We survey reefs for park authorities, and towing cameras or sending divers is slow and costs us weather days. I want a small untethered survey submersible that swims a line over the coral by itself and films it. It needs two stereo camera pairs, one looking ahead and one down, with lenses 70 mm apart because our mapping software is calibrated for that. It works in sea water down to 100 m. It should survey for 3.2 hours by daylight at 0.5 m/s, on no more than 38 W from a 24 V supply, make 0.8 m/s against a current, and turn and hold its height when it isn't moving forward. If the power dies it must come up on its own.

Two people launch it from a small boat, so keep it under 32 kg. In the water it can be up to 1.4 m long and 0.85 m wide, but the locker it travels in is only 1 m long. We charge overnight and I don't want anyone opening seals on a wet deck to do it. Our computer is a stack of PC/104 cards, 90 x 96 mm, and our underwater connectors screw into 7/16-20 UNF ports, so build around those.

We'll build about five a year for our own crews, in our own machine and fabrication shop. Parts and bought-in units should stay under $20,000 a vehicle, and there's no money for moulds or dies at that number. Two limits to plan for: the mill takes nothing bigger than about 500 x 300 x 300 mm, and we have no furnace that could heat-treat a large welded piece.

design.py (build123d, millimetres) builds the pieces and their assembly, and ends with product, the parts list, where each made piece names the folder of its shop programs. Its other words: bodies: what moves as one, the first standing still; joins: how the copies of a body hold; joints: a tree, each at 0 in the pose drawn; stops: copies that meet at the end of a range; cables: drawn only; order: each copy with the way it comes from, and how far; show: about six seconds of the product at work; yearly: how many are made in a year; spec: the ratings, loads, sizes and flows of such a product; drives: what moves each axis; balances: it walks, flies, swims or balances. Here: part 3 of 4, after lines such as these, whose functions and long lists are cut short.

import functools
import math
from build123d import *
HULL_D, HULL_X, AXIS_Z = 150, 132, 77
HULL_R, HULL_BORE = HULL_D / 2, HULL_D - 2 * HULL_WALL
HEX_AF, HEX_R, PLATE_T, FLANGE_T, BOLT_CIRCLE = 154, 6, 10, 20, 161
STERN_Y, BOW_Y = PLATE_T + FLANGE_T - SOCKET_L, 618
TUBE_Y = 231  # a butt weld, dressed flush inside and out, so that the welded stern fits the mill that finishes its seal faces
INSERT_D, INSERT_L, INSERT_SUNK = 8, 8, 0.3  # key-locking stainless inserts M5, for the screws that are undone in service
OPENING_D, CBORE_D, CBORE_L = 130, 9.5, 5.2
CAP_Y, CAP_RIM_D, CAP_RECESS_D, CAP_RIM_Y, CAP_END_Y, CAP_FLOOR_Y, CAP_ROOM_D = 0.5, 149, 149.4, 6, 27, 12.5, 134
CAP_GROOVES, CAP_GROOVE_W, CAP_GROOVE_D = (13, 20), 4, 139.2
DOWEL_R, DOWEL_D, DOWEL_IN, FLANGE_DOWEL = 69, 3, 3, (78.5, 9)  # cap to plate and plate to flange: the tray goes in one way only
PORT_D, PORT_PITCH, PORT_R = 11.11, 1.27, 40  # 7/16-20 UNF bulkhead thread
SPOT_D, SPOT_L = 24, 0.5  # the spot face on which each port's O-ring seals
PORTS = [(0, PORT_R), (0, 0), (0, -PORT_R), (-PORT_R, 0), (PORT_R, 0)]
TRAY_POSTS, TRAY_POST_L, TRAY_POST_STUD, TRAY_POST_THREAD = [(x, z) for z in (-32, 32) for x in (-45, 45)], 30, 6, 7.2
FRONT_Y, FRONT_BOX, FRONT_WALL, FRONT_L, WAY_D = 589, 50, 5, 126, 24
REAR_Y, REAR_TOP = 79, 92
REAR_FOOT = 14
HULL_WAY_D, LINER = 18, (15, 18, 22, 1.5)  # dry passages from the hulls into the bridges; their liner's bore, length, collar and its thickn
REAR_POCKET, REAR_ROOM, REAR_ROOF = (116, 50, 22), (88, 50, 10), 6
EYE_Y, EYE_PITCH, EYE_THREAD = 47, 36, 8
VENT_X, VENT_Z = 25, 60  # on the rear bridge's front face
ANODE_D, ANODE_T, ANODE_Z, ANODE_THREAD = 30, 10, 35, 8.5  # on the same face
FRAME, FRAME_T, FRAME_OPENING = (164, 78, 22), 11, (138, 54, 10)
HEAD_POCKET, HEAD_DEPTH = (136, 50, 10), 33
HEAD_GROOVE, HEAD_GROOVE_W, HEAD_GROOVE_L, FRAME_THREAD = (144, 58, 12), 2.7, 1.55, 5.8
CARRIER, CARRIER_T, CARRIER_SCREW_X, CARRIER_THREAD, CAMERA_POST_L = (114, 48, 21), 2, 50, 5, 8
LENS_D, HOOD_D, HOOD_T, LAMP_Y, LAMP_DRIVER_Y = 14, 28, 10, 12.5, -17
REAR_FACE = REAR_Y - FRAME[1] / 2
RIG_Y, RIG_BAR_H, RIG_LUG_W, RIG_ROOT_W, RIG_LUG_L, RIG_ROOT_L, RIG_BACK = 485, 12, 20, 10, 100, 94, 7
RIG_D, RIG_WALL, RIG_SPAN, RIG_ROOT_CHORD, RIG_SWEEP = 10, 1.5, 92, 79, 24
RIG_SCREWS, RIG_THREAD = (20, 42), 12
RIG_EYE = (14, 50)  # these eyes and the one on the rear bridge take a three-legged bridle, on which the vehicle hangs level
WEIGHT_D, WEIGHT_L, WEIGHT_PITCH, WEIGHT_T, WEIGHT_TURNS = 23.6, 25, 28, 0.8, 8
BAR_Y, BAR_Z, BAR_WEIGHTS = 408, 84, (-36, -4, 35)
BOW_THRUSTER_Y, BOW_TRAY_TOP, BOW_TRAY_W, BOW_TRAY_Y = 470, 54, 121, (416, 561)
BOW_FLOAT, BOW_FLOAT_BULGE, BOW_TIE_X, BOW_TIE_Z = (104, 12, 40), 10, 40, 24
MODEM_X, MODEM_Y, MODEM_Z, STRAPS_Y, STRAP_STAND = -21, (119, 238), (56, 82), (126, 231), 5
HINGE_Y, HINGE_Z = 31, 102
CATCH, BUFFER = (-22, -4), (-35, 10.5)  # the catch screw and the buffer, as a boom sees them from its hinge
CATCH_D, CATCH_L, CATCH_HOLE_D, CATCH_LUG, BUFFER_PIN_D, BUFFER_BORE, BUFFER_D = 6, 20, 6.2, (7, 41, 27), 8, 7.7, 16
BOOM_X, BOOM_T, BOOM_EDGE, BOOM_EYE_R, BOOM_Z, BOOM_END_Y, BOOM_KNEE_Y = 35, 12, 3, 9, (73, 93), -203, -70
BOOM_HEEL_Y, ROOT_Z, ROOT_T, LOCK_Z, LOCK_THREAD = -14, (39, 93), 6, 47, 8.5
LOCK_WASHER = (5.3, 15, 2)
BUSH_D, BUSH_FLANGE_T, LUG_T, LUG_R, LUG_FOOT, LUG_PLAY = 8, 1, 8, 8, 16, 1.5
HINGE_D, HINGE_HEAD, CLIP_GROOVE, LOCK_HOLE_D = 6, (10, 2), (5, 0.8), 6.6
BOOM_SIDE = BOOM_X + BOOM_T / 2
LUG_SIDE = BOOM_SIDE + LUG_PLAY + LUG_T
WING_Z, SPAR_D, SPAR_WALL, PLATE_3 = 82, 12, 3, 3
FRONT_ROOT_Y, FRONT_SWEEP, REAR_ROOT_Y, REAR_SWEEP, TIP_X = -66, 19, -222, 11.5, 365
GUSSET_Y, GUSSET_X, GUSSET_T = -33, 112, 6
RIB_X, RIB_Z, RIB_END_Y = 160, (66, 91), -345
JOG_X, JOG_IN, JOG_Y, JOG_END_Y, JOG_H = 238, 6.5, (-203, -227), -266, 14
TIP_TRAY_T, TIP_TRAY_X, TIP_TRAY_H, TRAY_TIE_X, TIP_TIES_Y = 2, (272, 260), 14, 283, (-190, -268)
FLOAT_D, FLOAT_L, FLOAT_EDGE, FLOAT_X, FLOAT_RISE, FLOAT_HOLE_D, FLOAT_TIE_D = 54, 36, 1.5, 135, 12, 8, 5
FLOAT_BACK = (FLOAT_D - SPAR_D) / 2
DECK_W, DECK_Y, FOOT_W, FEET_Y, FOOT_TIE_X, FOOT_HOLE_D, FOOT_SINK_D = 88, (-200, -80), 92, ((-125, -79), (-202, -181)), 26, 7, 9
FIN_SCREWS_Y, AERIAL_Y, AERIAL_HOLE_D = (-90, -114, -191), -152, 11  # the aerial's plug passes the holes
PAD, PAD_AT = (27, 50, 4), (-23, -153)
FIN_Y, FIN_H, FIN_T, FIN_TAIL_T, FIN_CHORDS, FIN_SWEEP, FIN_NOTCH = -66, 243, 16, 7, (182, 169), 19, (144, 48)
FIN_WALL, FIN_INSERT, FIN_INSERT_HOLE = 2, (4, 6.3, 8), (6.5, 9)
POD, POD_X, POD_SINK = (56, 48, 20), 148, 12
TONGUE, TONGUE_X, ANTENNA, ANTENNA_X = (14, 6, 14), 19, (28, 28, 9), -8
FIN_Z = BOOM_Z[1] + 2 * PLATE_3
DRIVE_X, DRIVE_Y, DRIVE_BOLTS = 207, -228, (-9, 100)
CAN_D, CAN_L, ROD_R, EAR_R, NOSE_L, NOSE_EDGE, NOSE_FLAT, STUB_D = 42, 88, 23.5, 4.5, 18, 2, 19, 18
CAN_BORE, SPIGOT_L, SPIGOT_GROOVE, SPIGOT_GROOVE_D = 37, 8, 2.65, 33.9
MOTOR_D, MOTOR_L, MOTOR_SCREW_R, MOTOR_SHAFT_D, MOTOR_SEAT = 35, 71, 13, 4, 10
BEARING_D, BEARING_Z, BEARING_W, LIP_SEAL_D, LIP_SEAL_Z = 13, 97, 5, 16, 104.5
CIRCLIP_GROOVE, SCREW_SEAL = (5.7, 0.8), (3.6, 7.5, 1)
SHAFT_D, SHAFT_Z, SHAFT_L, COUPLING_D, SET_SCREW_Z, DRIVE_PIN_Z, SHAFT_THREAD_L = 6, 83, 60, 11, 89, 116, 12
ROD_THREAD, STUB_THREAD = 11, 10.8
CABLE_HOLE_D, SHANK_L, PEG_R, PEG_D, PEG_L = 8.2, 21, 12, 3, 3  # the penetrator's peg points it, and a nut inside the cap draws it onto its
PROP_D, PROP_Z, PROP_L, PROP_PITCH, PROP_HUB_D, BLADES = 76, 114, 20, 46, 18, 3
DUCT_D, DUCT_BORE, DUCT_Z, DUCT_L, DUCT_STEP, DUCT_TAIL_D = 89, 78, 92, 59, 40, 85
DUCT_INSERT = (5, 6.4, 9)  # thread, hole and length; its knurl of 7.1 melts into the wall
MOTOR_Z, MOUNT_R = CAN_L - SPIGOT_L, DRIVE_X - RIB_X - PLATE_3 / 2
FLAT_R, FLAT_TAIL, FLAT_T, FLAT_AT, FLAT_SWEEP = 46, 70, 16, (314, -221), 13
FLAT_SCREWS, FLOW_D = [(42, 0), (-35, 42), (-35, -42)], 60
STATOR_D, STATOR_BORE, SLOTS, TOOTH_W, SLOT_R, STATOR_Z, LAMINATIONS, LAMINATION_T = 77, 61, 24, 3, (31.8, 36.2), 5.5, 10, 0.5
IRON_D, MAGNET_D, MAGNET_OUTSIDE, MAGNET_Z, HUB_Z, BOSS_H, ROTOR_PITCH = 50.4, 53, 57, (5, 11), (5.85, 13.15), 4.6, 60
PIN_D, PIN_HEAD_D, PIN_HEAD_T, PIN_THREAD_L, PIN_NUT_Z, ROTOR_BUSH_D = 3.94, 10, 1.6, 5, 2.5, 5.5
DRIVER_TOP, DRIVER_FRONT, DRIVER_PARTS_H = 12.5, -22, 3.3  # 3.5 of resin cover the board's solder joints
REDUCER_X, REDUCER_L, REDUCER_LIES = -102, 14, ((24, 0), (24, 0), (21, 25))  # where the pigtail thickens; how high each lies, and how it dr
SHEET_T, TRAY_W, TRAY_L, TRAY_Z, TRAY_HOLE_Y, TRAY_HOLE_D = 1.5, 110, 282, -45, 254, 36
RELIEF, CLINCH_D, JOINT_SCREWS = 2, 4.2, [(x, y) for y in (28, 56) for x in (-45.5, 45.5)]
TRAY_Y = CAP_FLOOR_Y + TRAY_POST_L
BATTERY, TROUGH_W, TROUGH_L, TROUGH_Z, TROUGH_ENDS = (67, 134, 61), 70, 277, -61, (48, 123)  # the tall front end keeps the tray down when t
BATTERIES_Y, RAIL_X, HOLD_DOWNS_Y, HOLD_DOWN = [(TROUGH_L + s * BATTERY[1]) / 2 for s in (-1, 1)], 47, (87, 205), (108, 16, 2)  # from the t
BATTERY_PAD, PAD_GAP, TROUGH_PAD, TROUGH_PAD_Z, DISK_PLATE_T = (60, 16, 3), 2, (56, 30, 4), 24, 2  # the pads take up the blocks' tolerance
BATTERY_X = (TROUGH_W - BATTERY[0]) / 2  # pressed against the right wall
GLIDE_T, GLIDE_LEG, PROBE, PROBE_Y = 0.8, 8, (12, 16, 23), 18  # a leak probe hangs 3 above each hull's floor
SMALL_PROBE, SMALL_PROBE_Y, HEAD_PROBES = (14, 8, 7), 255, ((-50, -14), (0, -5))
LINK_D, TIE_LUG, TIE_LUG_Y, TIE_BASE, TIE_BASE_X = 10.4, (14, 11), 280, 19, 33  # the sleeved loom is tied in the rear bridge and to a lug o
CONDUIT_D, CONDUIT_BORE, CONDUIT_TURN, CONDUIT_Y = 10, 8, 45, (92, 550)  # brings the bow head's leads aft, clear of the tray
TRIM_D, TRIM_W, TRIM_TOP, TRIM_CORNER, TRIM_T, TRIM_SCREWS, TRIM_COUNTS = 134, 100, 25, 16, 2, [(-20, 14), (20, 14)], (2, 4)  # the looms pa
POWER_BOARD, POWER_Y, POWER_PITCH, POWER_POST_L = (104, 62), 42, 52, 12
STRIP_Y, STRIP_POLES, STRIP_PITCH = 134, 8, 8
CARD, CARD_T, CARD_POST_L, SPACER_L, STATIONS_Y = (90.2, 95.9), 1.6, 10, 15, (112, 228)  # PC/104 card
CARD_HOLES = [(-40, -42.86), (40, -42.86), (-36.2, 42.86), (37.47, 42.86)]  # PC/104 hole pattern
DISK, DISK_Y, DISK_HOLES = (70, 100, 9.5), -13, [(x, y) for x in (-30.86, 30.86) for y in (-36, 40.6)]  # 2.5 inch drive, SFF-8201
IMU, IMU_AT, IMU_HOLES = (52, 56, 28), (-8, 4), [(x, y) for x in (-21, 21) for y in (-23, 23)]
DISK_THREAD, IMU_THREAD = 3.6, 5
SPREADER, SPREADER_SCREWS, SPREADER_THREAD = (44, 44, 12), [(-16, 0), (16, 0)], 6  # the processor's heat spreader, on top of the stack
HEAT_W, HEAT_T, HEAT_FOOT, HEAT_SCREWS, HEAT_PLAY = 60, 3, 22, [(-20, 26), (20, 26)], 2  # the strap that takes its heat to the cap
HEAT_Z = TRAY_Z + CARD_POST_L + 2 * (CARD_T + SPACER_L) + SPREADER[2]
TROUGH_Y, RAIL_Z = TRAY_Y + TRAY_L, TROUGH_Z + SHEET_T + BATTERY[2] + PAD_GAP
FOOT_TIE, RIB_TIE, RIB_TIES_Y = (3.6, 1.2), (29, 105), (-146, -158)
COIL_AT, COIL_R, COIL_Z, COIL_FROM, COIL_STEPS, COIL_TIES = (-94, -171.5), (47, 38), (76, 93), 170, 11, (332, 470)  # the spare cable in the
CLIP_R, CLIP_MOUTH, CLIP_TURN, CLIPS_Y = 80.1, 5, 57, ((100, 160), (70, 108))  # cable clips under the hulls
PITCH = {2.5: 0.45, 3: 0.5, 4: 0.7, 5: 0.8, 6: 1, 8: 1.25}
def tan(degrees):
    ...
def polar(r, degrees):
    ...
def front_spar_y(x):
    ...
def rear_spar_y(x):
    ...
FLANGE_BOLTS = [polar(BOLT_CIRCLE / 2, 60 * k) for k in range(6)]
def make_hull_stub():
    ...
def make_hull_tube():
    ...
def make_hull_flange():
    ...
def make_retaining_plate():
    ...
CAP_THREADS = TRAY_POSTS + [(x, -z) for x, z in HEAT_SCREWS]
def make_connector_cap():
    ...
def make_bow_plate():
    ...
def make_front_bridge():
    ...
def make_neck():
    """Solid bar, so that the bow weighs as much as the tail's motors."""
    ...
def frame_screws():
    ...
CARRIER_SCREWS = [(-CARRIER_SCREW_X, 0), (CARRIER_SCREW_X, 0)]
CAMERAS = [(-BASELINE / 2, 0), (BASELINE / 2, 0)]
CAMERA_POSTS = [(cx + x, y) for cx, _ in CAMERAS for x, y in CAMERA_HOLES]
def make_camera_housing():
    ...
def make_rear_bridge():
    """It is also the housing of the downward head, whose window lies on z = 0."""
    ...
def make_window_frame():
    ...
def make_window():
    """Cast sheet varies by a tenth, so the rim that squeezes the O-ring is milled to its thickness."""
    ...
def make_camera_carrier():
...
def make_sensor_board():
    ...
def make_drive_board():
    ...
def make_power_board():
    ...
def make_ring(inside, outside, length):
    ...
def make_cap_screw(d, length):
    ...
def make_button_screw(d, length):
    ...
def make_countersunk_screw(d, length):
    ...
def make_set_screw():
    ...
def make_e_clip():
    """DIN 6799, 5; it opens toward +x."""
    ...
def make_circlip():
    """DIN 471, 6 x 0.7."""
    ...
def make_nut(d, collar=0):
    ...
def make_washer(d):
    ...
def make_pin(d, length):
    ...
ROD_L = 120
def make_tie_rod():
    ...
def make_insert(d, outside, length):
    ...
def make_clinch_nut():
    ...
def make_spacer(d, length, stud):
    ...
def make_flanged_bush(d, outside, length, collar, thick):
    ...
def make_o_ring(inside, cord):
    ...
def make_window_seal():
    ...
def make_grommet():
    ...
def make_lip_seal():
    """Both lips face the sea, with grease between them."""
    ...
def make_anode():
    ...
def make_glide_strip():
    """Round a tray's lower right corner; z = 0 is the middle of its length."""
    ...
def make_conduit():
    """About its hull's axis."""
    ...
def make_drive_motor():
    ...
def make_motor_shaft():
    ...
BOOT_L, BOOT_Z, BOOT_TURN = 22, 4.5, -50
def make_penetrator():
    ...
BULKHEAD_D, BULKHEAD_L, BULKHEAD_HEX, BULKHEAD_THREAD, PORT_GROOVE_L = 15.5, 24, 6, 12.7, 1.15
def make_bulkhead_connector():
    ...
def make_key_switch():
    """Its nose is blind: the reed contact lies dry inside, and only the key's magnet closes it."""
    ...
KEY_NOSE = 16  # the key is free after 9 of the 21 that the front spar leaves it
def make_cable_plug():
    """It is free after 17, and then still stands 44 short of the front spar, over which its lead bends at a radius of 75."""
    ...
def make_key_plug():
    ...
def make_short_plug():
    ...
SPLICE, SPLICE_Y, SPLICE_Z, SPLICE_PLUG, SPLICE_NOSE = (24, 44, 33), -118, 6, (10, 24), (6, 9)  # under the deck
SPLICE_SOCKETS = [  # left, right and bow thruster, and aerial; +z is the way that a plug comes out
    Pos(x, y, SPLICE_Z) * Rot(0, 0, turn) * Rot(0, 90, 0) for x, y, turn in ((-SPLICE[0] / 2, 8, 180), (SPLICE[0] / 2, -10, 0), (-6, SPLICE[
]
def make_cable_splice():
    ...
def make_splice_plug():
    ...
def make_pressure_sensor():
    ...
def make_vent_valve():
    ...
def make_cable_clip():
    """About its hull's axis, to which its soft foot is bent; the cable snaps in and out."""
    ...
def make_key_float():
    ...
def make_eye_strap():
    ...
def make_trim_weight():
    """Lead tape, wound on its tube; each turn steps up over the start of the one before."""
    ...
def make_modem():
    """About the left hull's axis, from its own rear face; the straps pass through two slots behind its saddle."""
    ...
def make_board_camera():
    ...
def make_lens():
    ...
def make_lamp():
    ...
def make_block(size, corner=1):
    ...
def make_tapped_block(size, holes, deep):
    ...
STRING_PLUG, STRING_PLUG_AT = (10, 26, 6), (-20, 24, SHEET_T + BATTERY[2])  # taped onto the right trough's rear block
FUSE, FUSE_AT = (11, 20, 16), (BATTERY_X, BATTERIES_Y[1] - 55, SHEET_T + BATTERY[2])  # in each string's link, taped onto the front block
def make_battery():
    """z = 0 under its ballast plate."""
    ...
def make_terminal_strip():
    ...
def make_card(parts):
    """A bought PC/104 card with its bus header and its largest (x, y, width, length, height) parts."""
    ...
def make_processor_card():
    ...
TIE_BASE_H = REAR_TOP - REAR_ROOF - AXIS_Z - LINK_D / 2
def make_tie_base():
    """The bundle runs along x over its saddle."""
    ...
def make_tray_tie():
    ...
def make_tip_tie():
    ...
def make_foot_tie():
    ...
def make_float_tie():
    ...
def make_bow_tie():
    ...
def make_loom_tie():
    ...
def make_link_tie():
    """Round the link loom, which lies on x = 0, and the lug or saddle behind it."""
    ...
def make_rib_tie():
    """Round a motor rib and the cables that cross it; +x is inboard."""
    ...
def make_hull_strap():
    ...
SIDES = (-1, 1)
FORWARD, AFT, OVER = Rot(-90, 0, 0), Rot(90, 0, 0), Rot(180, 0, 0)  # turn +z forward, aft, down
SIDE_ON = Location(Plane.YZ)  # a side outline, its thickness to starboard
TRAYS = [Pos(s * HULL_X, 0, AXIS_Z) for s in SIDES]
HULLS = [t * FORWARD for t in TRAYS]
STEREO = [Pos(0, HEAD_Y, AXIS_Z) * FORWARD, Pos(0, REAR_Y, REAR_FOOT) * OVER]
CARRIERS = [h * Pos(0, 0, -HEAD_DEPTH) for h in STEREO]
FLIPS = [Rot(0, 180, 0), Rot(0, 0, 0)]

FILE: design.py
RIGS = [Pos(0, RIG_Y, AXIS_Z) * f * Pos(HULL_X + HULL_R, 0) for f in FLIPS]
RIG_ROOT = RIG_LUG_W + RIG_ROOT_W
WINGS = [Pos(0, 0, WING_Z) * f for f in FLIPS]
DRIVES = [Location(Plane((s * DRIVE_X, DRIVE_Y, AXIS_Z), x_dir=(-s, 0, 0), z_dir=(0, -1, 0))) for s in SIDES]
TIP_Z = WING_Z - SPAR_D / 2
FLATS = [Pos(s * FLAT_AT[0], FLAT_AT[1], TIP_Z) * Rot(0, 0, 90 - s * (90 + FLAT_SWEEP)) for s in SIDES] + [Pos(0, BOW_THRUSTER_Y, BOW_TRAY_TOP) * Rot(0, 0, 90)]
ROTORS = [f * Rot(0, 0, turn) for f, turn in zip(FLATS, (75, 120, 0))]
FIN = Pos(0, FIN_Y, FIN_Z) * Rot(0, 0, -90)
HINGES = [Pos(0, HINGE_Y, HINGE_Z) * Rot(0, -90 * s, 0) for s in SIDES]  # +z points inboard
TROUGHS = [t * Pos(0, TROUGH_Y, TROUGH_Z) for t in TRAYS]
NOSES = [t * Pos(0, TROUGH_Y + TROUGH_L) * AFT for t in TRAYS]
VENT = Pos(VENT_X, REAR_Y + FRAME[1] / 2, VENT_Z) * FORWARD
STATIONS = [t * Pos(0, y, TRAY_Z + CARD_POST_L) for t in TRAYS for y in STATIONS_Y]  # computer, video, sensor, drive
DECKS = [Pos(0, 0, k * (CARD_T + SPACER_L)) for k in range(3)]
POWER = TROUGHS[0] * Pos(0, POWER_Y, RAIL_H - SHEET_T + POWER_POST_L)
LOOM_TIES = [(-86, "rear", 5), (-79, "rear", 5), (74, "rear", -90), (106, "rear", -38), (130, "front", 222), (-222, "strut", 130), (222, "strut", 130)]  # x, spar, where the cables lie


def port(side, k):
    """On a cap's face, +z aft: top, middle, bottom, left, right."""
    return TRAYS[side] * Pos(PORTS[k][0], CAP_Y + SPOT_L, PORTS[k][1]) * AFT


def on_spar(x, which, turn=0):
    """A frame on a spar's axis, +x square to it and forward, +y up; turned about the spar."""
    inner, _, y, sweep, _ = SPANS[which]
    return Pos(x, y - (abs(x) - inner) * tan(sweep), WING_Z) * Rot(0, 0, -sweep if x > 0 else sweep) * SIDE_ON * Rot(0, 0, turn)


def each(frames, *places):
    return [f * (p if isinstance(p, Location) else Pos(*p)) for f in frames for p in places]


def at(places, z=0, turn=Rot(0, 0, 0)):
    return [Pos(x, y, z) * turn for x, y in places]


def spars(which):
    inner, _, y, sweep, _ = SPANS[which]
    return each(WINGS, Pos(inner, y) * Rot(0, 0, -sweep))


def place(piece, places):
    return [p * piece for p in places]


def on_coil(degrees):
    """A place on the left bay's spare cable, which is wound anticlockwise."""
    r, z = [a + (b - a) * (degrees - COIL_FROM) / (60 * COIL_STEPS) for a, b in (COIL_R, COIL_Z)]
    return Vector(*COIL_AT, z) + Vector(polar(r, degrees))


WEIGHTS = [RIGS[side] * Pos(RIG_ROOT + RIG_SPAN - 3 - WEIGHT_L / 2 - k * WEIGHT_PITCH, 0) for side, count in enumerate((2, 3)) for k in range(count)] + [Pos(x, BAR_Y, BAR_Z) for x in BAR_WEIGHTS]
WEIGHTS = [Pos(w.position) * SIDE_ON * Rot(0, 0, turn) for w, turn in zip(WEIGHTS, (130, 250, 280, 260, 300, 200, 270, 190))]
SOCKETS = [port(0, k) for k in (0, 2, 3, 4)] + [port(1, k) for k in (0, 1, 2, 4)]
CABLE_PLUGS = [port(0, 0), port(0, 3), port(1, 0), port(1, 4)]
SHORT_PLUGS = [port(0, 4), port(0, 2), port(1, 1), port(1, 2)]
FLOATS = [on_spar(s * FLOAT_X, "rear", -FLOAT_RISE) * Pos(-FLOAT_BACK, 0) for s in SIDES]
CLIPS = [t * Pos(0, y) * AFT * Rot(0, 0, -90 - s * (90 - CLIP_TURN)) for t, s, ys in zip(TRAYS, SIDES, CLIPS_Y) for y in ys]
BOW_FLOAT_AT = Pos(0, BOW_TRAY_Y[1], BOW_TRAY_TOP)
KEY_FLOAT_AT = Location((-114, -126, 106), (-90, 0, 0))
SPLICE_AT = Pos(0, SPLICE_Y, BOOM_Z[1] - SPLICE[2])
SPLICE_PLUGS = each([SPLICE_AT], *SPLICE_SOCKETS)
REDUCERS = [f * Location((REDUCER_X, 0, z), (0, -90 - droop, 0)) for f, (z, droop) in zip(FLATS, REDUCER_LIES)]
EYES = [Pos(0, EYE_Y, REAR_TOP), *[Pos(s * (HULL_X + HULL_R + RIG_EYE[0]), RIG_Y + RIG_EYE[1], AXIS_Z + RIG_BAR_H / 2) * Rot(0, 0, 90) for s in SIDES]]
ANODE = Pos(0, REAR_Y + FRAME[1] / 2, ANODE_Z) * FORWARD
LUGS = [Pos(s * (LUG_SIDE - LUG_T / 2) - LUG_T / 2, HINGE_Y, HINGE_Z) * SIDE_ON for s in SIDES]
CATCH_AT = Pos(BOOM_SIDE - CATCH_L, HINGE_Y + CATCH[0], HINGE_Z + CATCH[1]) * Rot(0, -90, 0)  # backed out until its tip is flush with the right boom
LINER_X = math.sqrt((HULL_BORE / 2) ** 2 - (LINER[2] / 2) ** 2)  # its collar lies on the hull's bore
LINERS = [TRAYS[side] * Pos(-SIDES[side] * LINER_X, y) * Rot(0, 90 * SIDES[side], 0) for side, y in ((0, REAR_Y), (1, REAR_Y), (0, FRONT_Y))]
CONDUIT = HULLS[0] * Pos(0, 0, CONDUIT_Y[0]) * Rot(0, 0, -CONDUIT_TURN)
SHELVES = each(TRAYS, (0, TRAY_Y, TRAY_Z))
GLIDES = [  # two on each board tray, then two on each trough
    tray * Pos(0, length / 2) * Rot(0, 0, 90 - 90 * s) * Pos(width / 2, 0) * AFT
    for trays, width, length in ((SHELVES, TRAY_W, TRAY_L), (TROUGHS, TROUGH_W + 2 * SHEET_T, TROUGH_L)) for tray in trays for s in SIDES
]
TROUGH_PADS = [  # on both ends, and on the left wall beside each block
    Pos(x, y, TROUGH_PAD_Z) * Rot(0, 0, turn) * FORWARD for x, y, turn in ((0, SHEET_T, 0), (0, TROUGH_L - SHEET_T, 180), *[(-TROUGH_W / 2, y, -90) for y in BATTERIES_Y])
]
PROBES = each(SHELVES, (0, PROBE_Y, -PROBE[2]))
SMALL_PROBES = [  # under both troughs, on the bow head's floor, and 1 above the downward window
    *each(TROUGHS, Pos(0, SMALL_PROBE_Y) * OVER), *[head * Pos(x, s * HEAD_POCKET[1] / 2, z) * Rot(90 * s, 0, 0) for head, s, (x, z) in zip(STEREO, (1, -1), HEAD_PROBES)]
]
TIE_BASES = [Pos(s * TIE_BASE_X, REAR_Y, REAR_TOP - REAR_ROOF) * OVER for s in SIDES]
LINK_TIES = [*each(TIE_BASES, Pos(0, 0, TIE_BASE_H) * Rot(0, -90, 0)), *[t * Pos(-s * TRAY_W / 2, TIE_LUG_Y) * Rot(0, 0, 90 + 90 * s) * AFT for t, s in zip(TRAYS, SIDES)]]
COMPUTER, VIDEO, SENSORS, DRIVERS = STATIONS

GRABBER, PROCESSOR = COMPUTER * DECKS[1], COMPUTER * DECKS[2]
LOCK = Pos(0, REAR_FACE, LOCK_Z) * AFT

if __name__ == "__main__":
    m3x6, m3_nut, m4x8, m5_washer = make_button_screw(3, 6), make_nut(3, collar=1.6), make_button_screw(4, 8), make_washer(5)
    assembly = Compound(children=[
        *place(make_hull_stub(), [h * Pos(0, 0, STERN_Y) * Rot(0, 0, turn) for h, turn in zip(HULLS, (180, 0))]),  # Hull stub
        *place(make_hull_tube(), [h * Pos(0, 0, TUBE_Y) * Rot(0, 0, turn) for h, turn in zip(HULLS, (180, 0))]),  # Hull tube
        *place(make_hull_flange(), each(HULLS, (0, 0, PLATE_T))),  # Hull flange
        *place(make_bow_plate(), each(HULLS, (0, 0, BOW_Y))),  # Bow plate
        *place(make_retaining_plate(), HULLS),  # Retaining plate
        *place(make_connector_cap(), HULLS),  # Connector cap
        *place(make_o_ring(139, 3), each(HULLS, *[(0, 0, z + CAP_GROOVE_W / 2) for z in CAP_GROOVES])),  # Cap O-ring
        *place(make_pin(DOWEL_D, 2 * DOWEL_IN), each(HULLS, (DOWEL_R, 0, CAP_RIM_Y - DOWEL_IN))),  # Cap dowel
        *place(make_pin(DOWEL_D, 2 * DOWEL_IN), each(HULLS, (*polar(*FLANGE_DOWEL), PLATE_T - DOWEL_IN))),  # Flange dowel
        *place(make_cap_screw(5, 16), each(HULLS, *at(FLANGE_BOLTS, CBORE_L, OVER))),  # Flange screw
        *place(make_insert(5, INSERT_D, INSERT_L), [*each(HULLS, *at(FLANGE_BOLTS, PLATE_T + INSERT_SUNK, OVER)), LOCK * Pos(0, 0, -INSERT_SUNK)]),  # Thread insert
        Pos(0, FRONT_Y, AXIS_Z) * make_front_bridge(),  # Front bridge-1
        Pos(0, FRONT_Y + FRONT_BOX / 2, AXIS_Z) * FORWARD * make_neck(),  # Neck-1
        STEREO[0] * make_camera_housing(),  # Camera housing-1
        Pos(0, REAR_Y, REAR_FOOT) * make_rear_bridge(),  # Rear bridge-1
        ANODE * make_anode(),  # Anode-1
        ANODE * Pos(0, 0, ANODE_T - CBORE_L) * make_cap_screw(5, 12),  # Anode screw-1
        *place(make_flanged_bush(LINER[0], HULL_WAY_D, *LINER[1:]), LINERS),  # Passage liner
        CONDUIT * make_conduit(),  # Conduit-1
        CONDUIT * Pos(0, 0, CONDUIT_Y[1] - CONDUIT_Y[0]) * make_lead_guard(),  # Lead guard-1
        *place(make_tie_base(), TIE_BASES),  # Tie base
        *place(make_link_tie(), LINK_TIES),  # Link tie
        *place(make_window_frame(), STEREO),  # Window frame
        *place(make_window(), STEREO),  # Window
        *place(make_window_seal(), each(STEREO, (0, 0, -HEAD_GROOVE_L / 2))),  # Window O-ring
        *place(make_button_screw(3, 16), each(STEREO, *at(frame_screws(), FRAME_T))),  # Window screw
        *place(make_camera_carrier(), CARRIERS),  # Camera carrier
        *place(m3x6, each(CARRIERS, *at(CARRIER_SCREWS, CARRIER_T))),  # Carrier screw
        *place(make_ring(3, CLINCH_D, CAMERA_POST_L), each(CARRIERS, *at(CAMERA_POSTS))),  # Camera standoff
        *place(make_board_camera(), each(CARRIERS, *at(CAMERAS, CAMERA_POST_L))),  # Board camera
        *place(make_lens(), each(CARRIERS, *at(CAMERAS, CAMERA_POST_L + 11))),  # Lens
        *place(make_lens_hood(), each(STEREO, *at(CAMERAS, -HOOD_T))),  # Lens hood
        *place(m3x6, each(CARRIERS, *at(CAMERA_POSTS, CAMERA_POST_L + CARD_T))),  # Camera screw
        *place(make_lamp(), each(CARRIERS, (0, LAMP_Y, CARRIER_T))),  # Lamp
        *place(make_block((20, 9, 6)), each(CARRIERS, (0, LAMP_DRIVER_Y, CARRIER_T))),  # Lamp driver
        *place(make_outrigger_lug(), each(RIGS, (0, -RIG_BACK))),  # Outrigger lug
        *place(make_outrigger_root(), each(RIGS, (RIG_LUG_W, -RIG_BACK))),  # Outrigger root
        *place(make_outrigger_rear_tube(), each(RIGS, (RIG_ROOT, 0))),  # Outrigger rear tube
        *place(make_outrigger_front_tube(), each(RIGS, Pos(RIG_ROOT, RIG_ROOT_CHORD) * Rot(0, 0, -RIG_SWEEP))),  # Outrigger front tube
        *place(make_outrigger_tip(), each(RIGS, Pos(RIG_ROOT + RIG_SPAN, 0) * SIDE_ON)),  # Outrigger tip
        *place(make_cap_screw(5, 20), each(RIGS, *at([(RIG_ROOT, y) for y in RIG_SCREWS], 0, Rot(0, 90, 0)))),  # Outrigger screw
        Pos(0, BAR_Y, BAR_Z) * make_weight_bar(),  # Weight bar-1
        *place(make_trim_weight(), WEIGHTS),  # Trim weight
        Pos(0, BOW_THRUSTER_Y, BOW_TRAY_TOP - PLATE_3) * make_bow_tray(),  # Bow tray-1
        BOW_FLOAT_AT * make_bow_float(),  # Bow float-1
        *place(make_bow_tie(), [BOW_FLOAT_AT * Pos(s * BOW_TIE_X, 0) * SIDE_ON for s in SIDES]),  # Bow tie
        TRAYS[0] * Pos(0, MODEM_Y[0]) * make_modem(),  # Modem-1
        *place(make_hull_strap(), [TRAYS[0] * Pos(0, y) * AFT for y in STRAPS_Y]),  # Hull strap
        *place(make_cable_clip(), CLIPS),  # Cable clip
        *place(make_eye_strap(), EYES),  # Lifting eye
        *place(m4x8, each(EYES, *[(s * EYE_PITCH / 2, 0, 2) for s in SIDES])),  # Eye screw
        LUGS[0] * make_hinge_lug(),  # Hinge lug-1
        LUGS[1] * make_catch_lug(),  # Catch lug-1
        LUGS[1] * Pos(*BUFFER_FOLDED, -BOOM_T) * make_pin(BUFFER_PIN_D, BOOM_T + LUG_T),  # Buffer pin-1
        LUGS[1] * Pos(*BUFFER_FOLDED, -BOOM_T) * make_ring(BUFFER_BORE, BUFFER_D, BOOM_T),  # Fold buffer-1
        CATCH_AT * make_cap_screw(CATCH_D, CATCH_L),  # Catch screw-1
        *place(make_hinge_pin(), each(HINGES, Pos(0, 0, HINGE_GRIP - LUG_SIDE) * OVER)),  # Hinge pin
        *place(make_e_clip(), [h * Pos(0, 0, -LUG_SIDE) * OVER * Rot(0, 0, 90 + 90 * s) for h, s in zip(HINGES, SIDES)]),  # Hinge clip
        *place(make_flanged_bush(HINGE_D, BUSH_D, 6, 12, BUSH_FLANGE_T), each(HINGES, Pos(0, 0, -BOOM_SIDE) * OVER, (0, 0, BOOM_T - BOOM_SIDE))),  # Hinge bush
        LOCK * Pos(0, 0, ROOT_T + LOCK_WASHER[2]) * make_cap_screw(5, 16),  # Lock screw-1
        LOCK * Pos(0, 0, ROOT_T) * make_ring(*LOCK_WASHER),  # Lock washer-1
        *place(make_boom(), [Pos(s * BOOM_X, HINGE_Y, HINGE_Z) * SIDE_ON for s in SIDES]),  # Boom
        LOCK * make_root_plate(),  # Root plate-1
        Pos(0, REAR_ROOT_Y, WING_Z) * make_rear_block(),  # Rear block-1
        Pos(0, DECK_MID, BOOM_Z[1]) * make_deck(),  # Deck-1
        *place(make_front_spar(), spars("front")),  # Front spar
        *place(make_rear_spar(), spars("rear")),  # Rear spar
        *place(make_tip_spar(), spars("tip")),  # Tip spar
        *place(make_strut(), spars("strut")),  # Strut
        *place(make_gusset(), each(WINGS, (BOOM_SIDE, FRONT_ROOT_Y, -GUSSET_T / 2))),  # Gusset
        *place(make_motor_rib(), [Pos(s * RIB_X - PLATE_3 / 2, front_spar_y(RIB_X), WING_Z) * SIDE_ON for s in SIDES]),  # Motor rib
        *place(make_joggled_rib(), each(WINGS, (JOG_X, front_spar_y(JOG_X)))),  # Joggled rib
        *place(make_tip_rib(), each(WINGS, Pos(TIP_X, rear_spar_y(TIP_X)) * SIDE_ON)),  # Tip rib
        Pos(-FLAT_AT[0], FLAT_AT[1], TIP_Z - TIP_TRAY_T) * make_left_tip_tray(),  # Left tip tray-1
        Pos(*FLAT_AT, TIP_Z - TIP_TRAY_T) * make_right_tip_tray(),  # Right tip tray-1
        *place(make_tray_tie(), [on_spar(s * TRAY_TIE_X, which) * Rot(0, turn, 0) for s in SIDES for which, turn in (("front", 0), ("tip", 180))]),  # Tray tie
        *place(make_tip_tie(), [Pos(s * TIP_X, y, WING_Z) * Rot(0, 0, 90 - 90 * s) * AFT for s in SIDES for y in TIP_TIES_Y]),  # Tip tie
        *place(make_wing_float(), FLOATS),  # Wing float
        *place(make_float_tie(), FLOATS),  # Float tie
        *place(make_loom_tie(), [on_spar(*t) for t in LOOM_TIES]),  # Loom tie
        *place(make_rib_tie(), [Pos(s * RIB_X, y) * Rot(0, 0, 90 + 90 * s) * AFT for s, y in zip(SIDES, RIB_TIES_Y)]),  # Rib tie
        FIN * make_fin(),  # Fin-1
        *place(make_insert(*FIN_INSERT), [Pos(0, y, FIN_Z) * OVER for y in FIN_SCREWS_Y]),  # Fin insert
        *place(make_countersunk_screw(4, 10), [Pos(0, y, FIN_Z - PLATE_3) * OVER for y in FIN_SCREWS_Y]),  # Fin screw
        Pos(0, sum(FEET_Y[0]) / 2, FIN_Z - PLATE_3) * make_front_foot(),  # Front foot-1
        Pos(0, sum(FEET_Y[1]) / 2, FIN_Z - PLATE_3) * make_rear_foot(),  # Rear foot-1
        *place(make_foot_tie(), [Pos(0, y, FIN_Z) * Rot(0, 0, 180 * (x < 0)) * AFT for x, y in FOOT_TIES]),  # Foot tie
        Pos(0, AERIAL_Y, BOOM_Z[1]) * make_grommet(),  # Grommet-1
        Pos(*PAD_AT, FIN_Z - PLATE_3) * make_deck_pad(),  # Deck pad-1
        FIN * Pos(POD_X, 0, POD_Z) * make_antenna_pod(),  # Antenna pod-1
        FIN * Pos(POD_X + ANTENNA_X, 0, POD_Z) * make_block(ANTENNA),  # Antenna-1
        FIN * Pos(POD_SCREW[0], 1 - FIN_T / 2, POD_SCREW[1]) * AFT * make_button_screw(3, 20),  # Pod screw-1
        FIN * Pos(POD_SCREW[0], FIN_T / 2 - 1, POD_SCREW[1]) * FORWARD * m3_nut,  # Pod nut-1
        SPLICE_AT * make_cable_splice(),  # Cable splice-1
        *place(make_splice_plug(), SPLICE_PLUGS),  # Splice plug
        *place(make_motor_tube(), DRIVES),  # Motor tube
        *place(make_motor_cap(), DRIVES),  # Motor cap
        *place(make_seal_housing(), each(DRIVES, (0, 0, MOTOR_Z))),  # Seal housing
        *place(make_o_ring(33.5, 2), each(DRIVES, (0, 0, SPIGOT_L / 2), (0, 0, MOTOR_Z + SPIGOT_L / 2))),  # Tube O-ring
        *place(make_drive_motor(), each(DRIVES, (0, 0, MOTOR_Z))),  # Drive motor
        *place(make_motor_shaft(), each(DRIVES, (0, 0, MOTOR_Z))),  # Motor shaft
        *place(make_cap_screw(3, 14), each(DRIVES, *at(MOTOR_SCREWS, MOTOR_Z + MOTOR_SEAT))),  # Motor screw
        *place(make_ring(*SCREW_SEAL), each(DRIVES, *at(MOTOR_SCREWS, MOTOR_Z + MOTOR_CBORE_Z))),  # Sealing washer
        *place(make_propeller_shaft(), each(DRIVES, (0, 0, SHAFT_Z))),  # Propeller shaft
        *place(make_set_screw(), each(DRIVES, Pos(COUPLING_D / 2, 0, SET_SCREW_Z) * Rot(0, 90, 0))),  # Set screw
        *place(make_ring(SHAFT_D, 8.2, BEARING_W), each(DRIVES, (0, 0, BEARING_Z))),  # Bearing inner ring
        *place(make_ring(8.3, BEARING_D, BEARING_W), each(DRIVES, (0, 0, BEARING_Z))),  # Bearing outer ring
        *place(make_circlip(), each(DRIVES, (0, 0, CIRCLIP_Z))),  # Shaft circlip
        *place(make_lip_seal(), each(DRIVES, (0, 0, LIP_SEAL_Z))),  # Shaft seal
        *place(make_pin(2, 12), each(DRIVES, Pos(-6, 0, DRIVE_PIN_Z) * Rot(0, 90, 0))),  # Drive pin
        DRIVES[0] * Pos(0, 0, PROP_Z) * make_left_propeller(),  # Left propeller-1
        DRIVES[1] * Pos(0, 0, PROP_Z) * make_right_propeller(),  # Right propeller-1
        *place(m5_washer, each(DRIVES, (0, 0, PROP_Z + PROP_L))),  # Propeller washer
        *place(make_nut(5, collar=1.5), each(DRIVES, (0, 0, PROP_Z + PROP_L + 1))),  # Propeller nut
        *place(make_duct(), each(DRIVES, (0, 0, DUCT_Z))),  # Duct
        *place(make_insert(*DUCT_INSERT), each(DRIVES, Pos(MOUNT_R, 0, DRIVE_BOLTS[1]) * Rot(0, 90, 0))),  # Duct insert
        *place(make_tie_rod(), each(DRIVES, *at(RODS, ROD_L - ROD_THREAD + 1))),  # Tie rod
        *place(m3_nut, each(DRIVES, *at(RODS, DUCT_Z + DUCT_HUB_Z + DUCT_HUB_T))),  # Rod nut
        *place(make_penetrator(), each(DRIVES, Pos(0, 0, -NOSE_L) * Rot(0, 0, BOOT_TURN) * OVER)),  # Penetrator
        *place(make_o_ring(9.5, 1.5), each(DRIVES, (0, 0, -NOSE_L - PORT_GROOVE_L / 2))),  # Penetrator O-ring
        *place(make_nut(8), each(DRIVES, (0, 0, SPIGOT_L - NOSE_ROOM_L))),  # Penetrator nut
        *place(make_thruster_stub(), each(DRIVES, Pos(NOSE_FLAT, 0, DRIVE_BOLTS[0]) * Rot(0, 90, 0))),  # Thruster stub
        *place(m5_washer, each(DRIVES, *[Pos(MOUNT_R + PLATE_3, 0, z) * Rot(0, 90, 0) for z in DRIVE_BOLTS])),  # Thruster washer
        *place(make_cap_screw(5, 40), each(DRIVES, Pos(MOUNT_R + PLATE_3 + 1, 0, DRIVE_BOLTS[0]) * Rot(0, 90, 0))),  # Stub bolt
        *place(make_cap_screw(5, 12), each(DRIVES, Pos(MOUNT_R + PLATE_3 + 1, 0, DRIVE_BOLTS[1]) * Rot(0, 90, 0))),  # Duct bolt
        *place(make_flat_case(), FLATS),  # Flat case
        *place(make_lamination(), each(FLATS, *[(0, 0, STATOR_Z + k * LAMINATION_T) for k in range(LAMINATIONS)])),  # Lamination
        *place(make_slot_insulation(), each(FLATS, (0, 0, STATOR_Z + STACK_H / 2))),  # Slot insulation
        *place(make_winding(), each(FLATS, (0, 0, STATOR_Z + STACK_H / 2))),  # Stator winding
        *place(make_flat_driver_board(), each(FLATS, Pos(0, 0, DRIVER_TOP) * OVER)),  # Flat driver board
        *place(make_potting(), FLATS),  # Potting
        *place(make_flat_rotor(), ROTORS),  # Flat rotor
        *place(make_back_iron(), each(ROTORS, (0, 0, MAGNET_Z[0]))),  # Back iron
        *place(make_ring(MAGNET_D, MAGNET_OUTSIDE, MAGNET_H), each(ROTORS, (0, 0, MAGNET_Z[0]))),  # Magnet ring
        *place(make_rotor_potting(), ROTORS),  # Rotor potting
        *place(make_flanged_bush(4, ROTOR_BUSH_D, 4, 9.5, 0.75), each(ROTORS, Pos(0, 0, HUB_Z[0]) * OVER, (0, 0, HUB_Z[1]))),  # Rotor bush
        *place(make_rotor_pin(), each(FLATS, (0, 0, PIN_Z))),  # Rotor pin
        *place(make_washer(3), each(FLATS, (0, 0, BOSS_H))),  # Thrust washer
        *place(make_nut(3), each(FLATS, Pos(0, 0, PIN_NUT_Z) * OVER)),  # Pin nut
        *place(make_button_screw(3, 25), each(FLATS, *at(FLAT_SCREWS, FLAT_T))),  # Flat screw
        *place(m3_nut, [f * p for f, t in zip(FLATS, (TIP_TRAY_T, TIP_TRAY_T, PLATE_3)) for p in at(FLAT_SCREWS, -t, OVER)]),  # Flat nut
        *place(make_bulkhead_connector(), SOCKETS),  # Bulkhead connector
        port(0, 1) * make_key_switch(),  # Key switch-1
        port(1, 3) * make_pressure_sensor(),  # Pressure sensor-1
        VENT * make_vent_valve(),  # Vent valve-1
        *place(make_o_ring(13.5, 1.5), each([*[port(side, k) for side in (0, 1) for k in range(len(PORTS))], VENT], (0, 0, PORT_GROOVE_L / 2))),  # Port O-ring
        *place(make_cable_plug(), CABLE_PLUGS),  # Cable plug
        *place(make_short_plug(), SHORT_PLUGS),  # Short plug
        port(0, 1) * make_key_plug(),  # Key plug-1
        KEY_FLOAT_AT * make_key_float(),  # Key float-1
        *place(make_spacer(4, TRAY_POST_L, TRAY_POST_STUD), each(HULLS, *at(TRAY_POSTS, CAP_FLOOR_Y))),  # Tray standoff
        *place(m4x8, each(HULLS, *at(TRAY_POSTS, TRAY_Y + SHEET_T))),  # Tray screw
        *place(make_board_tray(), SHELVES),  # Board tray
        *place(make_battery_tray(), TROUGHS),  # Battery tray
        *place(make_glide_strip(), GLIDES),  # Glide strip
        *place(make_block(PROBE, 2), PROBES),  # Leak probe
        *place(make_block(SMALL_PROBE), SMALL_PROBES),  # Small leak probe
        *place(m4x8, each(TROUGHS, *at(JOINT_SCREWS, RAIL_H))),  # Joint screw
        *place(make_nut(4), each(TROUGHS, *at(JOINT_SCREWS, RAIL_H - 2 * SHEET_T, OVER))),  # Joint nut
        *place(make_trough_pad(), each(TROUGHS, *TROUGH_PADS)),  # Trough pad
        *place(make_battery_ballast(), each(TROUGHS, *[(BATTERY_X, y, SHEET_T) for y in BATTERIES_Y])),  # Battery ballast
        *place(make_battery(), each(TROUGHS, *[Pos(BATTERY_X, y, SHEET_T) * Rot(0, 0, turn) for y, turn in zip(BATTERIES_Y, (0, 180))])),  # Battery
        *place(make_battery_strap(), each(TROUGHS, *[(0, y, RAIL_H) for y in HOLD_DOWNS_Y])),  # Battery strap
        *place(make_battery_pad(), each(TROUGHS, *[(0, y, RAIL_H - BATTERY_PAD[2]) for y in HOLD_DOWNS_Y])),  # Battery pad
        *place(make_block(FUSE, 2), each(TROUGHS, FUSE_AT)),  # Battery fuse
        TROUGHS[1] * Pos(STRING_PLUG_AT) * make_block(STRING_PLUG),  # String plug-1
        *place(make_trim_plate(), [nose * Pos(0, 0, -k * TRIM_T) for nose, count in zip(NOSES, TRIM_COUNTS) for k in range(1, count + 1)]),  # Trim plate
        *place(make_button_screw(4, 16), [nose * p for nose, count in zip(NOSES, TRIM_COUNTS) for p in at(TRIM_SCREWS, -count * TRIM_T, OVER)]),  # Trim screw
        *place(make_nut(4, collar=1.8), each(NOSES, *at(TRIM_SCREWS, SHEET_T))),  # Trim nut

        *place(make_clinch_nut(), each(TROUGHS, *at(HOLD_DOWN_SCREWS, RAIL_H - SHEET_T, OVER))),  # Clinch nut
        *place(m3x6, each(TROUGHS, *at(HOLD_DOWN_SCREWS, RAIL_H + HOLD_DOWN[2]))),  # Strap screw
        *place(make_ring(3, CLINCH_D, POWER_POST_L), each([POWER], *at(POWER_HOLES, -POWER_POST_L))),  # Power standoff
        POWER * make_power_board(),  # Power board-1
        TROUGHS[0] * Pos(RAIL_X, STRIP_Y, RAIL_H) * Rot(0, 0, 90) * make_terminal_strip(),  # Terminal strip-1
        *place(make_button_screw(2.5, 12), each(TROUGHS[:1], *at(STRIP_SCREWS, RAIL_H + 6.4))),  # Strip screw
        *place(make_nut(2.5), each(TROUGHS[:1], *at(STRIP_SCREWS, RAIL_H - SHEET_T, OVER))),  # Strip nut
        *place(make_ring(3, CLINCH_D, CARD_POST_L), each(STATIONS, *at(CARD_HOLES, -CARD_POST_L))),  # Card standoff
        STATIONS[0] * make_card([(-14, -6, 38, 50, 11), (34, 10, 14, 24, 12)]),  # Supply card-1
        GRABBER * make_card([(0, -6, 50, 36, 10), (-38, 10, 8, 20, 10)]),  # Frame grabber-1
        PROCESSOR * make_processor_card(),  # Processor card-1
        TRAYS[0] * Pos(0, CAP_FLOOR_Y, HEAT_Z) * make_heat_strap(),  # Heat strap-1
        *place(make_button_screw(3, 8), each([PROCESSOR], *at(SPREADER_SCREWS, SPREADER[2] + HEAT_T))),  # Spreader screw
        *place(m4x8, each(HULLS[:1], *at(CAP_THREADS[len(TRAY_POSTS):], CAP_FLOOR_Y + HEAT_T))),  # Heat strap screw
        STATIONS[1] * make_video_board(),  # Video board-1
        STATIONS[1] * DECKS[1] * make_disk_plate(),  # Disk plate-1
        STATIONS[1] * DECKS[1] * Pos(0, DISK_Y, DISK_PLATE_T) * make_tapped_block(DISK, DISK_HOLES, DISK_THREAD),  # Hard disk-1
        STATIONS[2] * make_sensor_board(),  # Sensor board-1
        STATIONS[2] * Pos(*IMU_AT, CARD_T) * make_tapped_block(IMU, IMU_HOLES, IMU_THREAD),  # Inertial unit-1
        STATIONS[3] * make_drive_board(),  # Drive board-1
        *place(make_spacer(3, SPACER_L, 6), each([STATIONS[0], STATIONS[0] * DECKS[1], STATIONS[1]], *at(CARD_HOLES, CARD_T))),  # Card spacer
        *place(m3x6, each([STATIONS[0] * DECKS[2], STATIONS[1] * DECKS[1] * Pos(0, 0, DISK_PLATE_T - CARD_T), *STATIONS[2:]], *at(CARD_HOLES, CARD_T)) + each([POWER], *at(POWER_HOLES, CARD_T))),  # Card screw
        *place(make_button_screw(3, 5), each([STATIONS[1] * DECKS[1]], *at(DISK_SCREWS, 0, OVER)) + each([STATIONS[2]], *at(IMU_SCREWS, 0, OVER))),  # Unit screw
    ])

# ======== The product
ALLOY, SHEET, STEEL = "aluminium 6061-T6", "aluminium 5052-H32", "stainless steel 316"
YELLOW, BLACK, LIME = "#e6e01e paint", "#16181c anodised aluminium", "#e2f03a plastic"


def made(material, finish, *names):
    return {n: {"folder": n.lower().replace(" ", "_"), "material": material, "finish": finish} for n in names}


def stainless(name):
    return {"bought": name, "material": STEEL, "finish": "stainless steel"}


def unit(name, material, finish, grams, **more):
    return {"bought": name, "material": material, "finish": finish, "grams": grams, **more}


def thread(male, d, pitch, z0, z1, x=0, y=0):
    return {"male": male, "d": d, "pitch": pitch, "from": [x, y, z0], "to": [x, y, z1]}


def copies(name, *numbers):
    """Copies first to last, or the one."""
    return [f"{name}-{k}" for k in range(numbers[0], numbers[-1] + 1)]


def share(name, k, count):
    """The k-th set (from 1) of count copies."""
    return copies(name, (k - 1) * count + 1, k * count)


def put(what, way=None, travel=40, **more):
    return {"put": [what] if isinstance(what, str) else what, **({"from": list(way), "travel": travel} if way else {}), **more}


def group(name, steps):
    return {"group": name, "steps": steps}


NORTH, SOUTH, ABOVE, BELOW = (0, 1, 0), (0, -1, 0), (0, 0, 1), (0, 0, -1)
OUT, IN = {1: (-1, 0, 0), 2: (1, 0, 0)}, {1: (1, 0, 0), 2: (-1, 0, 0)}
HAND = {1: "Left", 2: "Right"}
TIE = unit("cable tie 2.5 x 160, nylon, 80 N", "pa66", LIME, 0.4, flexible=True)
MOTOR = "brushed DC motor 35 x 71, 24 V, 90 W, 0.105 N m at 3.5 A"
PLUG_THREAD = [thread(False, BULKHEAD_D, 1.5, BULKHEAD_HEX + 1, BULKHEAD_HEX + 11)]
PORT_THREAD = thread(True, PORT_D, PORT_PITCH, 0, -BULKHEAD_THREAD)

PIECES = {
    **made(ALLOY, YELLOW, "Hull tube", "Hull stub", "Hull flange", "Bow plate", "Retaining plate", "Front bridge", "Neck", "Camera housing", "Rear bridge", "Window frame", "Hinge lug", "Catch lug", "Bow tray", "Weight bar"),
    **made(ALLOY, YELLOW, "Outrigger lug", "Outrigger root", "Outrigger rear tube", "Outrigger front tube", "Outrigger tip"),
    **made(ALLOY, YELLOW, "Boom", "Root plate", "Rear block", "Deck", "Front spar", "Rear spar", "Tip spar", "Strut", "Gusset", "Motor rib", "Tip rib", "Front foot", "Rear foot"),
    **made(SHEET, YELLOW, "Joggled rib", "Left tip tray", "Right tip tray"),
    **made(ALLOY, "#7d8790 anodised aluminium", "Connector cap"),
    **made(ALLOY, BLACK, "Motor tube", "Motor cap", "Seal housing", "Thruster stub"),
    **made(SHEET, "aluminium", "Camera carrier", "Board tray", "Battery tray", "Battery strap", "Disk plate"),
    **made("aluminium 1050-H14", "aluminium", "Heat strap"),
    **made("acrylic", "clear", "Window"),
    **made("foam", "dark grey foam", "Lens hood", "Battery pad", "Trough pad"),
    **made("foam", "#f0f070 foam", "Deck pad"),
    **made("foam", "#f4603c foam", "Bow float", "Wing float"),  # closed-cell hard PVC foam
    **made("resin", YELLOW, "Fin", "Antenna pod"),
    **made("resin", "#17554e plastic", "Flat case"),
    **made("PA12", "white plastic", "Flat rotor", "Lead guard"),
    **made("PA12", "black plastic", "Left propeller", "Right propeller", "Duct"),
    **made(STEEL, "stainless steel", "Propeller shaft", "Rotor pin", "Hinge pin", "Trim plate", "Battery ballast"),
    **made("stainless steel 430", "stainless steel", "Back iron"),
    **made("electrical steel M400-50A", "dark grey steel", "Lamination"),
    **made("FR4", "#12524a plastic", "Flat driver board"),
    **made("FR4", "green", "Video board", "Drive board", "Sensor board", "Power board"),
    **{n: stainless(size) for size, names in {
        "ISO4762 M3x14": ["Motor screw"], "ISO4762 M5x12": ["Duct bolt", "Anode screw"], "ISO4762 M5x16": ["Flange screw", "Lock screw"], "ISO4762 M5x20": ["Outrigger screw"], "ISO4762 M5x40": ["Stub bolt"], "ISO4762 M6x20": ["Catch screw"],
        "ISO7380 M2.5x12": ["Strip screw"], "ISO7380 M3x6": ["Carrier screw", "Camera screw", "Strap screw", "Card screw"], "ISO7380 M3x5": ["Unit screw"], "ISO7380 M3x16": ["Window screw"],
        "ISO7380 M3x8": ["Spreader screw"], "ISO4035 M8": ["Penetrator nut"],
        "ISO7380 M3x20": ["Pod screw"], "ISO7380 M3x25": ["Flat screw"], "ISO7380 M4x8": ["Eye screw", "Tray screw", "Joint screw", "Heat strap screw"], "ISO7380 M4x16": ["Trim screw"], "ISO10642 M4x10": ["Fin screw"], "ISO4026 M3x4": ["Set screw"],
        "ISO4032 M2.5": ["Strip nut"], "ISO4032 M4": ["Joint nut"], "ISO4032 M3": ["Pin nut"], "ISO10511 M4": ["Trim nut"], "ISO10511 M3": ["Pod nut", "Rod nut", "Flat nut"], "ISO7040 M5": ["Propeller nut"],
        "ISO7089 M3": ["Thrust washer"], "ISO7089 M5": ["Propeller washer", "Thruster washer"], "DIN6799 5": ["Hinge clip"],
        "ISO2338 2x12": ["Drive pin"], "ISO2338 3x6": ["Cap dowel", "Flange dowel"], "ISO2338 8x20": ["Buffer pin"], f"ROD M3x{ROD_L}": ["Tie rod"], "BEARING 686": ["Bearing inner ring", "Bearing outer ring"],
        f"STANDOFF M3x{CAMERA_POST_L}": ["Camera standoff"], f"STANDOFF M3x{CARD_POST_L}": ["Card standoff"], f"STANDOFF M3x{POWER_POST_L}": ["Power standoff"], "CLINCH M3": ["Clinch nut"],
    }.items() for n in names},
    "Sealing washer": unit("bonded seal M3, 3.6 x 7.5 x 1, nitrile, 400 bar", STEEL, "stainless steel", 0.2),
    "Shaft circlip": unit("shaft circlip DIN 471 6 x 0.7, groove 5.7 x 0.8, stainless", "stainless spring steel 301", "stainless steel", 0.14, flexible=True),
    "Lock washer": unit("heavy washer DIN 7349, 5.3 x 15 x 2, A4", STEEL, "stainless steel", 2.4),
    "Fin insert": unit("knurled insert M4 x 8, d 6.3, A4", STEEL, "stainless steel", 1.1, threads=[thread(False, 4, PITCH[4], 0, -FIN_INSERT[2])]),
    "Duct insert": unit("knurled heat-set insert M5 x 9 for a 6.4 hole, A4", STEEL, "stainless steel", 1.2, threads=[thread(False, 5, PITCH[5], 0, -DUCT_INSERT[2])]),
    "Thread insert": unit("key-locking thread insert M5 in M8, 8 long, stainless", STEEL, "stainless steel", 1.7, threads=[thread(male, d, PITCH[d], 0, -INSERT_L) for male, d in ((True, INSERT_D), (False, 5))]),
    "Anode": unit("zinc anode d 30 x 10 for an M5 screw", "zinc", "zinc", 44),
    "Fold buffer": unit("rubber sleeve 16 x 12 for an 8 pin, bore 7.7, 60 Shore A", "rubber EPDM", "black rubber", 2.1),
    "Passage liner": unit("push-in cable bush 15 x 18 x 18, collar 22, nylon", "pa66", "black plastic", 1.8),
    "Conduit": unit("self-adhesive cable conduit 10 x 10, bore 8", "PVC", "white plastic", 24),
    "Glide strip": unit("self-adhesive nylon glide tape 16 x 0.8", "pa6", "white plastic", 3.5, flexible=True),
    "Cap O-ring": {"bought": "ORING 139x3", "material": "rubber NBR"},
    "Tube O-ring": {"bought": "ORING 33.5x2", "material": "rubber NBR"},
    "Port O-ring": {"bought": "ORING 13.5x1.5", "material": "rubber NBR"},
    "Penetrator O-ring": {"bought": "ORING 9.5x1.5", "material": "rubber NBR"},
    "Grommet": unit("split rubber grommet 11 x 9 for 3 mm plate", "rubber EPDM", "black rubber", 0.4),
    "Window O-ring": unit("O-ring 120 x 2, NBR 70", "rubber NBR", "black rubber", 1.5),
    "Shaft seal": unit("rotary shaft seal 6 x 16 x 7, pressure type, two lips, grease packed, nbr, 25 bar", "rubber NBR", "black rubber", 2.7),
    "Hinge bush": unit("flanged plain bush 6 x 8 x 6, flange 12, acetal", "acetal", "light grey plastic", 0.28),
    "Rotor bush": unit("flanged plain bush 4 x 5.5 x 4, flange 9.5, acetal", "acetal", "dark grey plastic", 0.12),
    "Tray standoff": unit("aluminium spacing bolt M4 x 30 with stud", "aluminium", "aluminium", 3.5, threads=[thread(True, 4, 0.7, 0, -TRAY_POST_STUD), thread(False, 4, 0.7, TRAY_POST_L, TRAY_POST_L - TRAY_POST_STUD - 1)]),
    "Card spacer": unit("aluminium PC/104 spacing bolt M3 x 15 with stud", "aluminium", "aluminium", 1.1, threads=[thread(True, 3, 0.5, 0, -6), thread(False, 3, 0.5, SPACER_L, SPACER_L - 6)]),
    **{n: TIE for n in ("Bow tie", "Tray tie", "Tip tie", "Float tie", "Loom tie", "Rib tie")},
    "Link tie": unit("releasable cable tie 2.5 x 100, nylon, 80 N", "pa66", "white plastic", 0.3, flexible=True),
    "Tie base": unit("bonding base 19 x 19 for a cable tie", "pa66", "white plastic", 0.7),
    "Foot tie": unit("cable tie 3.6 x 140, nylon, 180 N", "pa66", LIME, 0.7, flexible=True),
    "Cable clip": unit("bonding clip for 7 mm cable, with a soft foot", "pa66", "black plastic", 0.8, flexible=True),
    "Hull strap": unit("cable tie 9 x 610, nylon, 780 N", "pa66", "#eef5cf plastic", 9, flexible=True),
    "Lifting eye": unit("eye strap 4 mm, holes 36 apart, A4", STEEL, "stainless steel", 8),
    "Trim weight": unit("self-adhesive lead ballast tape 25 x 0.8", "lead", "#7f8ca3 metal", 95, flexible=True),
    "Drive motor": unit(MOTOR, "steel", "blackened steel", 335, threads=[thread(False, 3, 0.5, 0, -6, x, y) for x, y in MOTOR_SCREWS]),
    "Motor shaft": unit(MOTOR, "steel", "stainless steel", 3),
    "Penetrator": unit("right-angle cable penetrator with a stainless shank M8 x 21 and a locating peg, moulded on 2 x 1.5 mm2, 30 bar", STEEL, "black plastic", 18, threads=[thread(True, 8, PITCH[8], 0, -SHANK_L)]),
    "Slot insulation": unit("epoxy coating resin for slot insulation, class B", "epoxy", "blue plastic", 0.8),
    "Stator winding": unit("enamelled copper wire 0.355, 24 coils of 30 turns, star", "copper", "#a8462c copper", 15),
    "Magnet ring": unit("bonded NdFeB ring magnet 57 x 53 x 6, 20 poles, epoxy coated", "magnet", "dark grey plastic", 13),
    "Potting": unit("green translucent epoxy potting resin", "epoxy", "#12524a clear", 67),
    "Rotor potting": unit("white epoxy casting resin", "epoxy", "white plastic", 1.5),
    "Bulkhead connector": unit("wet-mate bulkhead connector 7/16-20, 8 pins, 300 V 10 A, 300 bar", STEEL, "stainless steel", 45, threads=[PORT_THREAD, thread(True, BULKHEAD_D, 1.5, BULKHEAD_HEX, BULKHEAD_HEX + 11)]),
    "Cable plug": unit("wet-mate inline plug with locking sleeve, 8 pins, 300 V 10 A", "polyurethane", "black plastic", 20, threads=PLUG_THREAD),
    "Short plug": unit("wet-mate short plug with locking sleeve, 8 pins, 300 V 10 A", "polyurethane", "black plastic", 16, threads=PLUG_THREAD),
    "Key switch": unit("reed switch in a blind bulkhead body 7/16-20, 100 V 0.5 A, 300 bar", STEEL, "stainless steel", 36, threads=[PORT_THREAD, thread(True, BULKHEAD_D, 1.5, BULKHEAD_HEX, KEY_NOSE)]),
    "Key plug": unit("magnet key with locking sleeve", "polyurethane", "black plastic", 34, threads=[thread(False, BULKHEAD_D, 1.5, BULKHEAD_HEX + 1, KEY_NOSE)]),
    "Key float": unit("key float tag d 18", "PP", "#c8d4f0 plastic", 2),
    "Pressure sensor": unit("pressure sensor 0 to 16 bar absolute, 7/16-20, 5 V", STEEL, "stainless steel", 35, threads=[PORT_THREAD]),
    "Vent valve": unit("relief valve with vacuum test port, 7/16-20, opens outward at 0.3 bar", STEEL, "stainless steel", 30, threads=[PORT_THREAD]),
    "Cable splice": unit("moulded cable junction with four wet-mate sockets, 24 V 10 A", "polyurethane", "black plastic", 42),
    "Splice plug": unit("wet-mate push-on plug d 10, 4 pins, 24 V 5 A", "polyurethane", "black plastic", 3),
    "Antenna": unit("potted GPS receiver with patch antenna 28 x 28 x 9, 5 V", "epoxy", "black plastic", 16),
    "Modem": unit("potted acoustic modem, 480 bit/s, 24 V, with saddle", "polyurethane", "#f0e862 plastic", 170),
    "Board camera": unit("colour CMOS board camera d 42, PAL, genlocked by its inputs for a 17.734 MHz clock and reset, 5 V 0.3 W", "FR4", "#1d7a4a plastic", 9, threads=[thread(False, 12, 0.5, 11, 3)]),
    "Lens": unit("board lens 6 mm, M12 x 0.5", "glass", "black plastic", 5, threads=[thread(True, 12, 0.5, 0, -6)]),
    "Lamp": unit("white LED 3 W on a star board", "aluminium", "aluminium", 2),
    "Lamp driver": unit("LED driver module 5 V, 700 mA", "FR4", "light grey plastic", 3),
    "Battery": unit("lithium iron phosphate battery 12.8 V 4.5 Ah, 134 x 67 x 51, made to order, with 15 A cell protection for two in series", "ABS", "black plastic", 685),
    "Battery fuse": unit("in-line holder with mini blade fuse 15 A, 32 V", "PVC", "black plastic", 6),
    "String plug": unit("keyed in-line plug and socket XT30, 15 A", "pa6", "yellow plastic", 3),
    "Leak probe": unit("water leak probe with two contacts, 5 V", "ABS", "white plastic", 4),
    "Small leak probe": unit("miniature water leak probe with two contacts, 5 V", "ABS", "white plastic", 1),
    "Terminal strip": unit("terminal strip, 8 poles, 2.5 mm2, 24 A, with two combs that bridge every other pole", "pa6", "white plastic", 22),
    "Supply card": unit("PC/104 power supply card, 24 V in, 5 V 10 A", "FR4", "#1d7a4a plastic", 150),
    "Processor card": unit(
        "PC/104 processor card with heat spreader, Ethernet and CAN, 5 V 10 W", "FR4", "#1d7a4a plastic", 130,
        threads=[thread(False, 3, PITCH[3], SPREADER[2], SPREADER[2] - SPREADER_THREAD, x, y) for x, y in SPREADER_SCREWS],
    ),
    "Frame grabber": unit("PC/104 frame grabber card with digital lines, PAL, 5 V 2 W", "FR4", "#1d7a4a plastic", 85),
    "Hard disk": unit("2.5 inch hard disk, 5 V 2 W", "aluminium", "aluminium", 100, threads=[thread(False, 3, 0.5, 0, DISK_THREAD, x, y) for x, y in DISK_HOLES]),
    "Inertial unit": unit("inertial unit with gyros, accelerometers and compass, 5 V", "aluminium", "#7a7a2c paint", 80, threads=[thread(False, 3, 0.5, 0, IMU_THREAD, x, y) for x, y in IMU_HOLES]),
}


PIECES["Motor cap"]["threads"] = [thread(False, 3, PITCH[3], 0, -ROD_THREAD, x, y) for x, y in RODS]


# ---- What moves as one
def drive_case(k):
    single = ("Motor tube", "Motor cap", "Seal housing", "Drive motor", "Bearing outer ring", "Shaft seal", "Duct", "Duct insert", "Penetrator", "Penetrator O-ring", "Penetrator nut", "Thruster stub", "Stub bolt", "Duct bolt")
    return [f"{n}-{k}" for n in single] + [c for n in ("Tube O-ring", "Motor screw", "Sealing washer", "Tie rod", "Rod nut", "Thruster washer") for c in share(n, k, 2)]


def drive_rotor(k):
    return [f"{HAND[k]} propeller-1"] + [f"{n}-{k}" for n in ("Motor shaft", "Propeller shaft", "Set screw", "Bearing inner ring", "Shaft circlip", "Drive pin", "Propeller washer", "Propeller nut")]


def flat_stator(k):
    single = ("Flat case", "Slot insulation", "Stator winding", "Flat driver board", "Potting", "Rotor pin", "Thrust washer", "Pin nut")
    return [f"{n}-{k}" for n in single] + share("Lamination", k, LAMINATIONS) + share("Flat screw", k, 3) + share("Flat nut", k, 3)


def flat_rotor(k):
    return [f"Flat rotor-{k}", f"Back iron-{k}", f"Magnet ring-{k}", f"Rotor potting-{k}", *share("Rotor bush", k, 2)]


def both(*names):
    return [c for n in names for c in copies(n, 1, 2)]
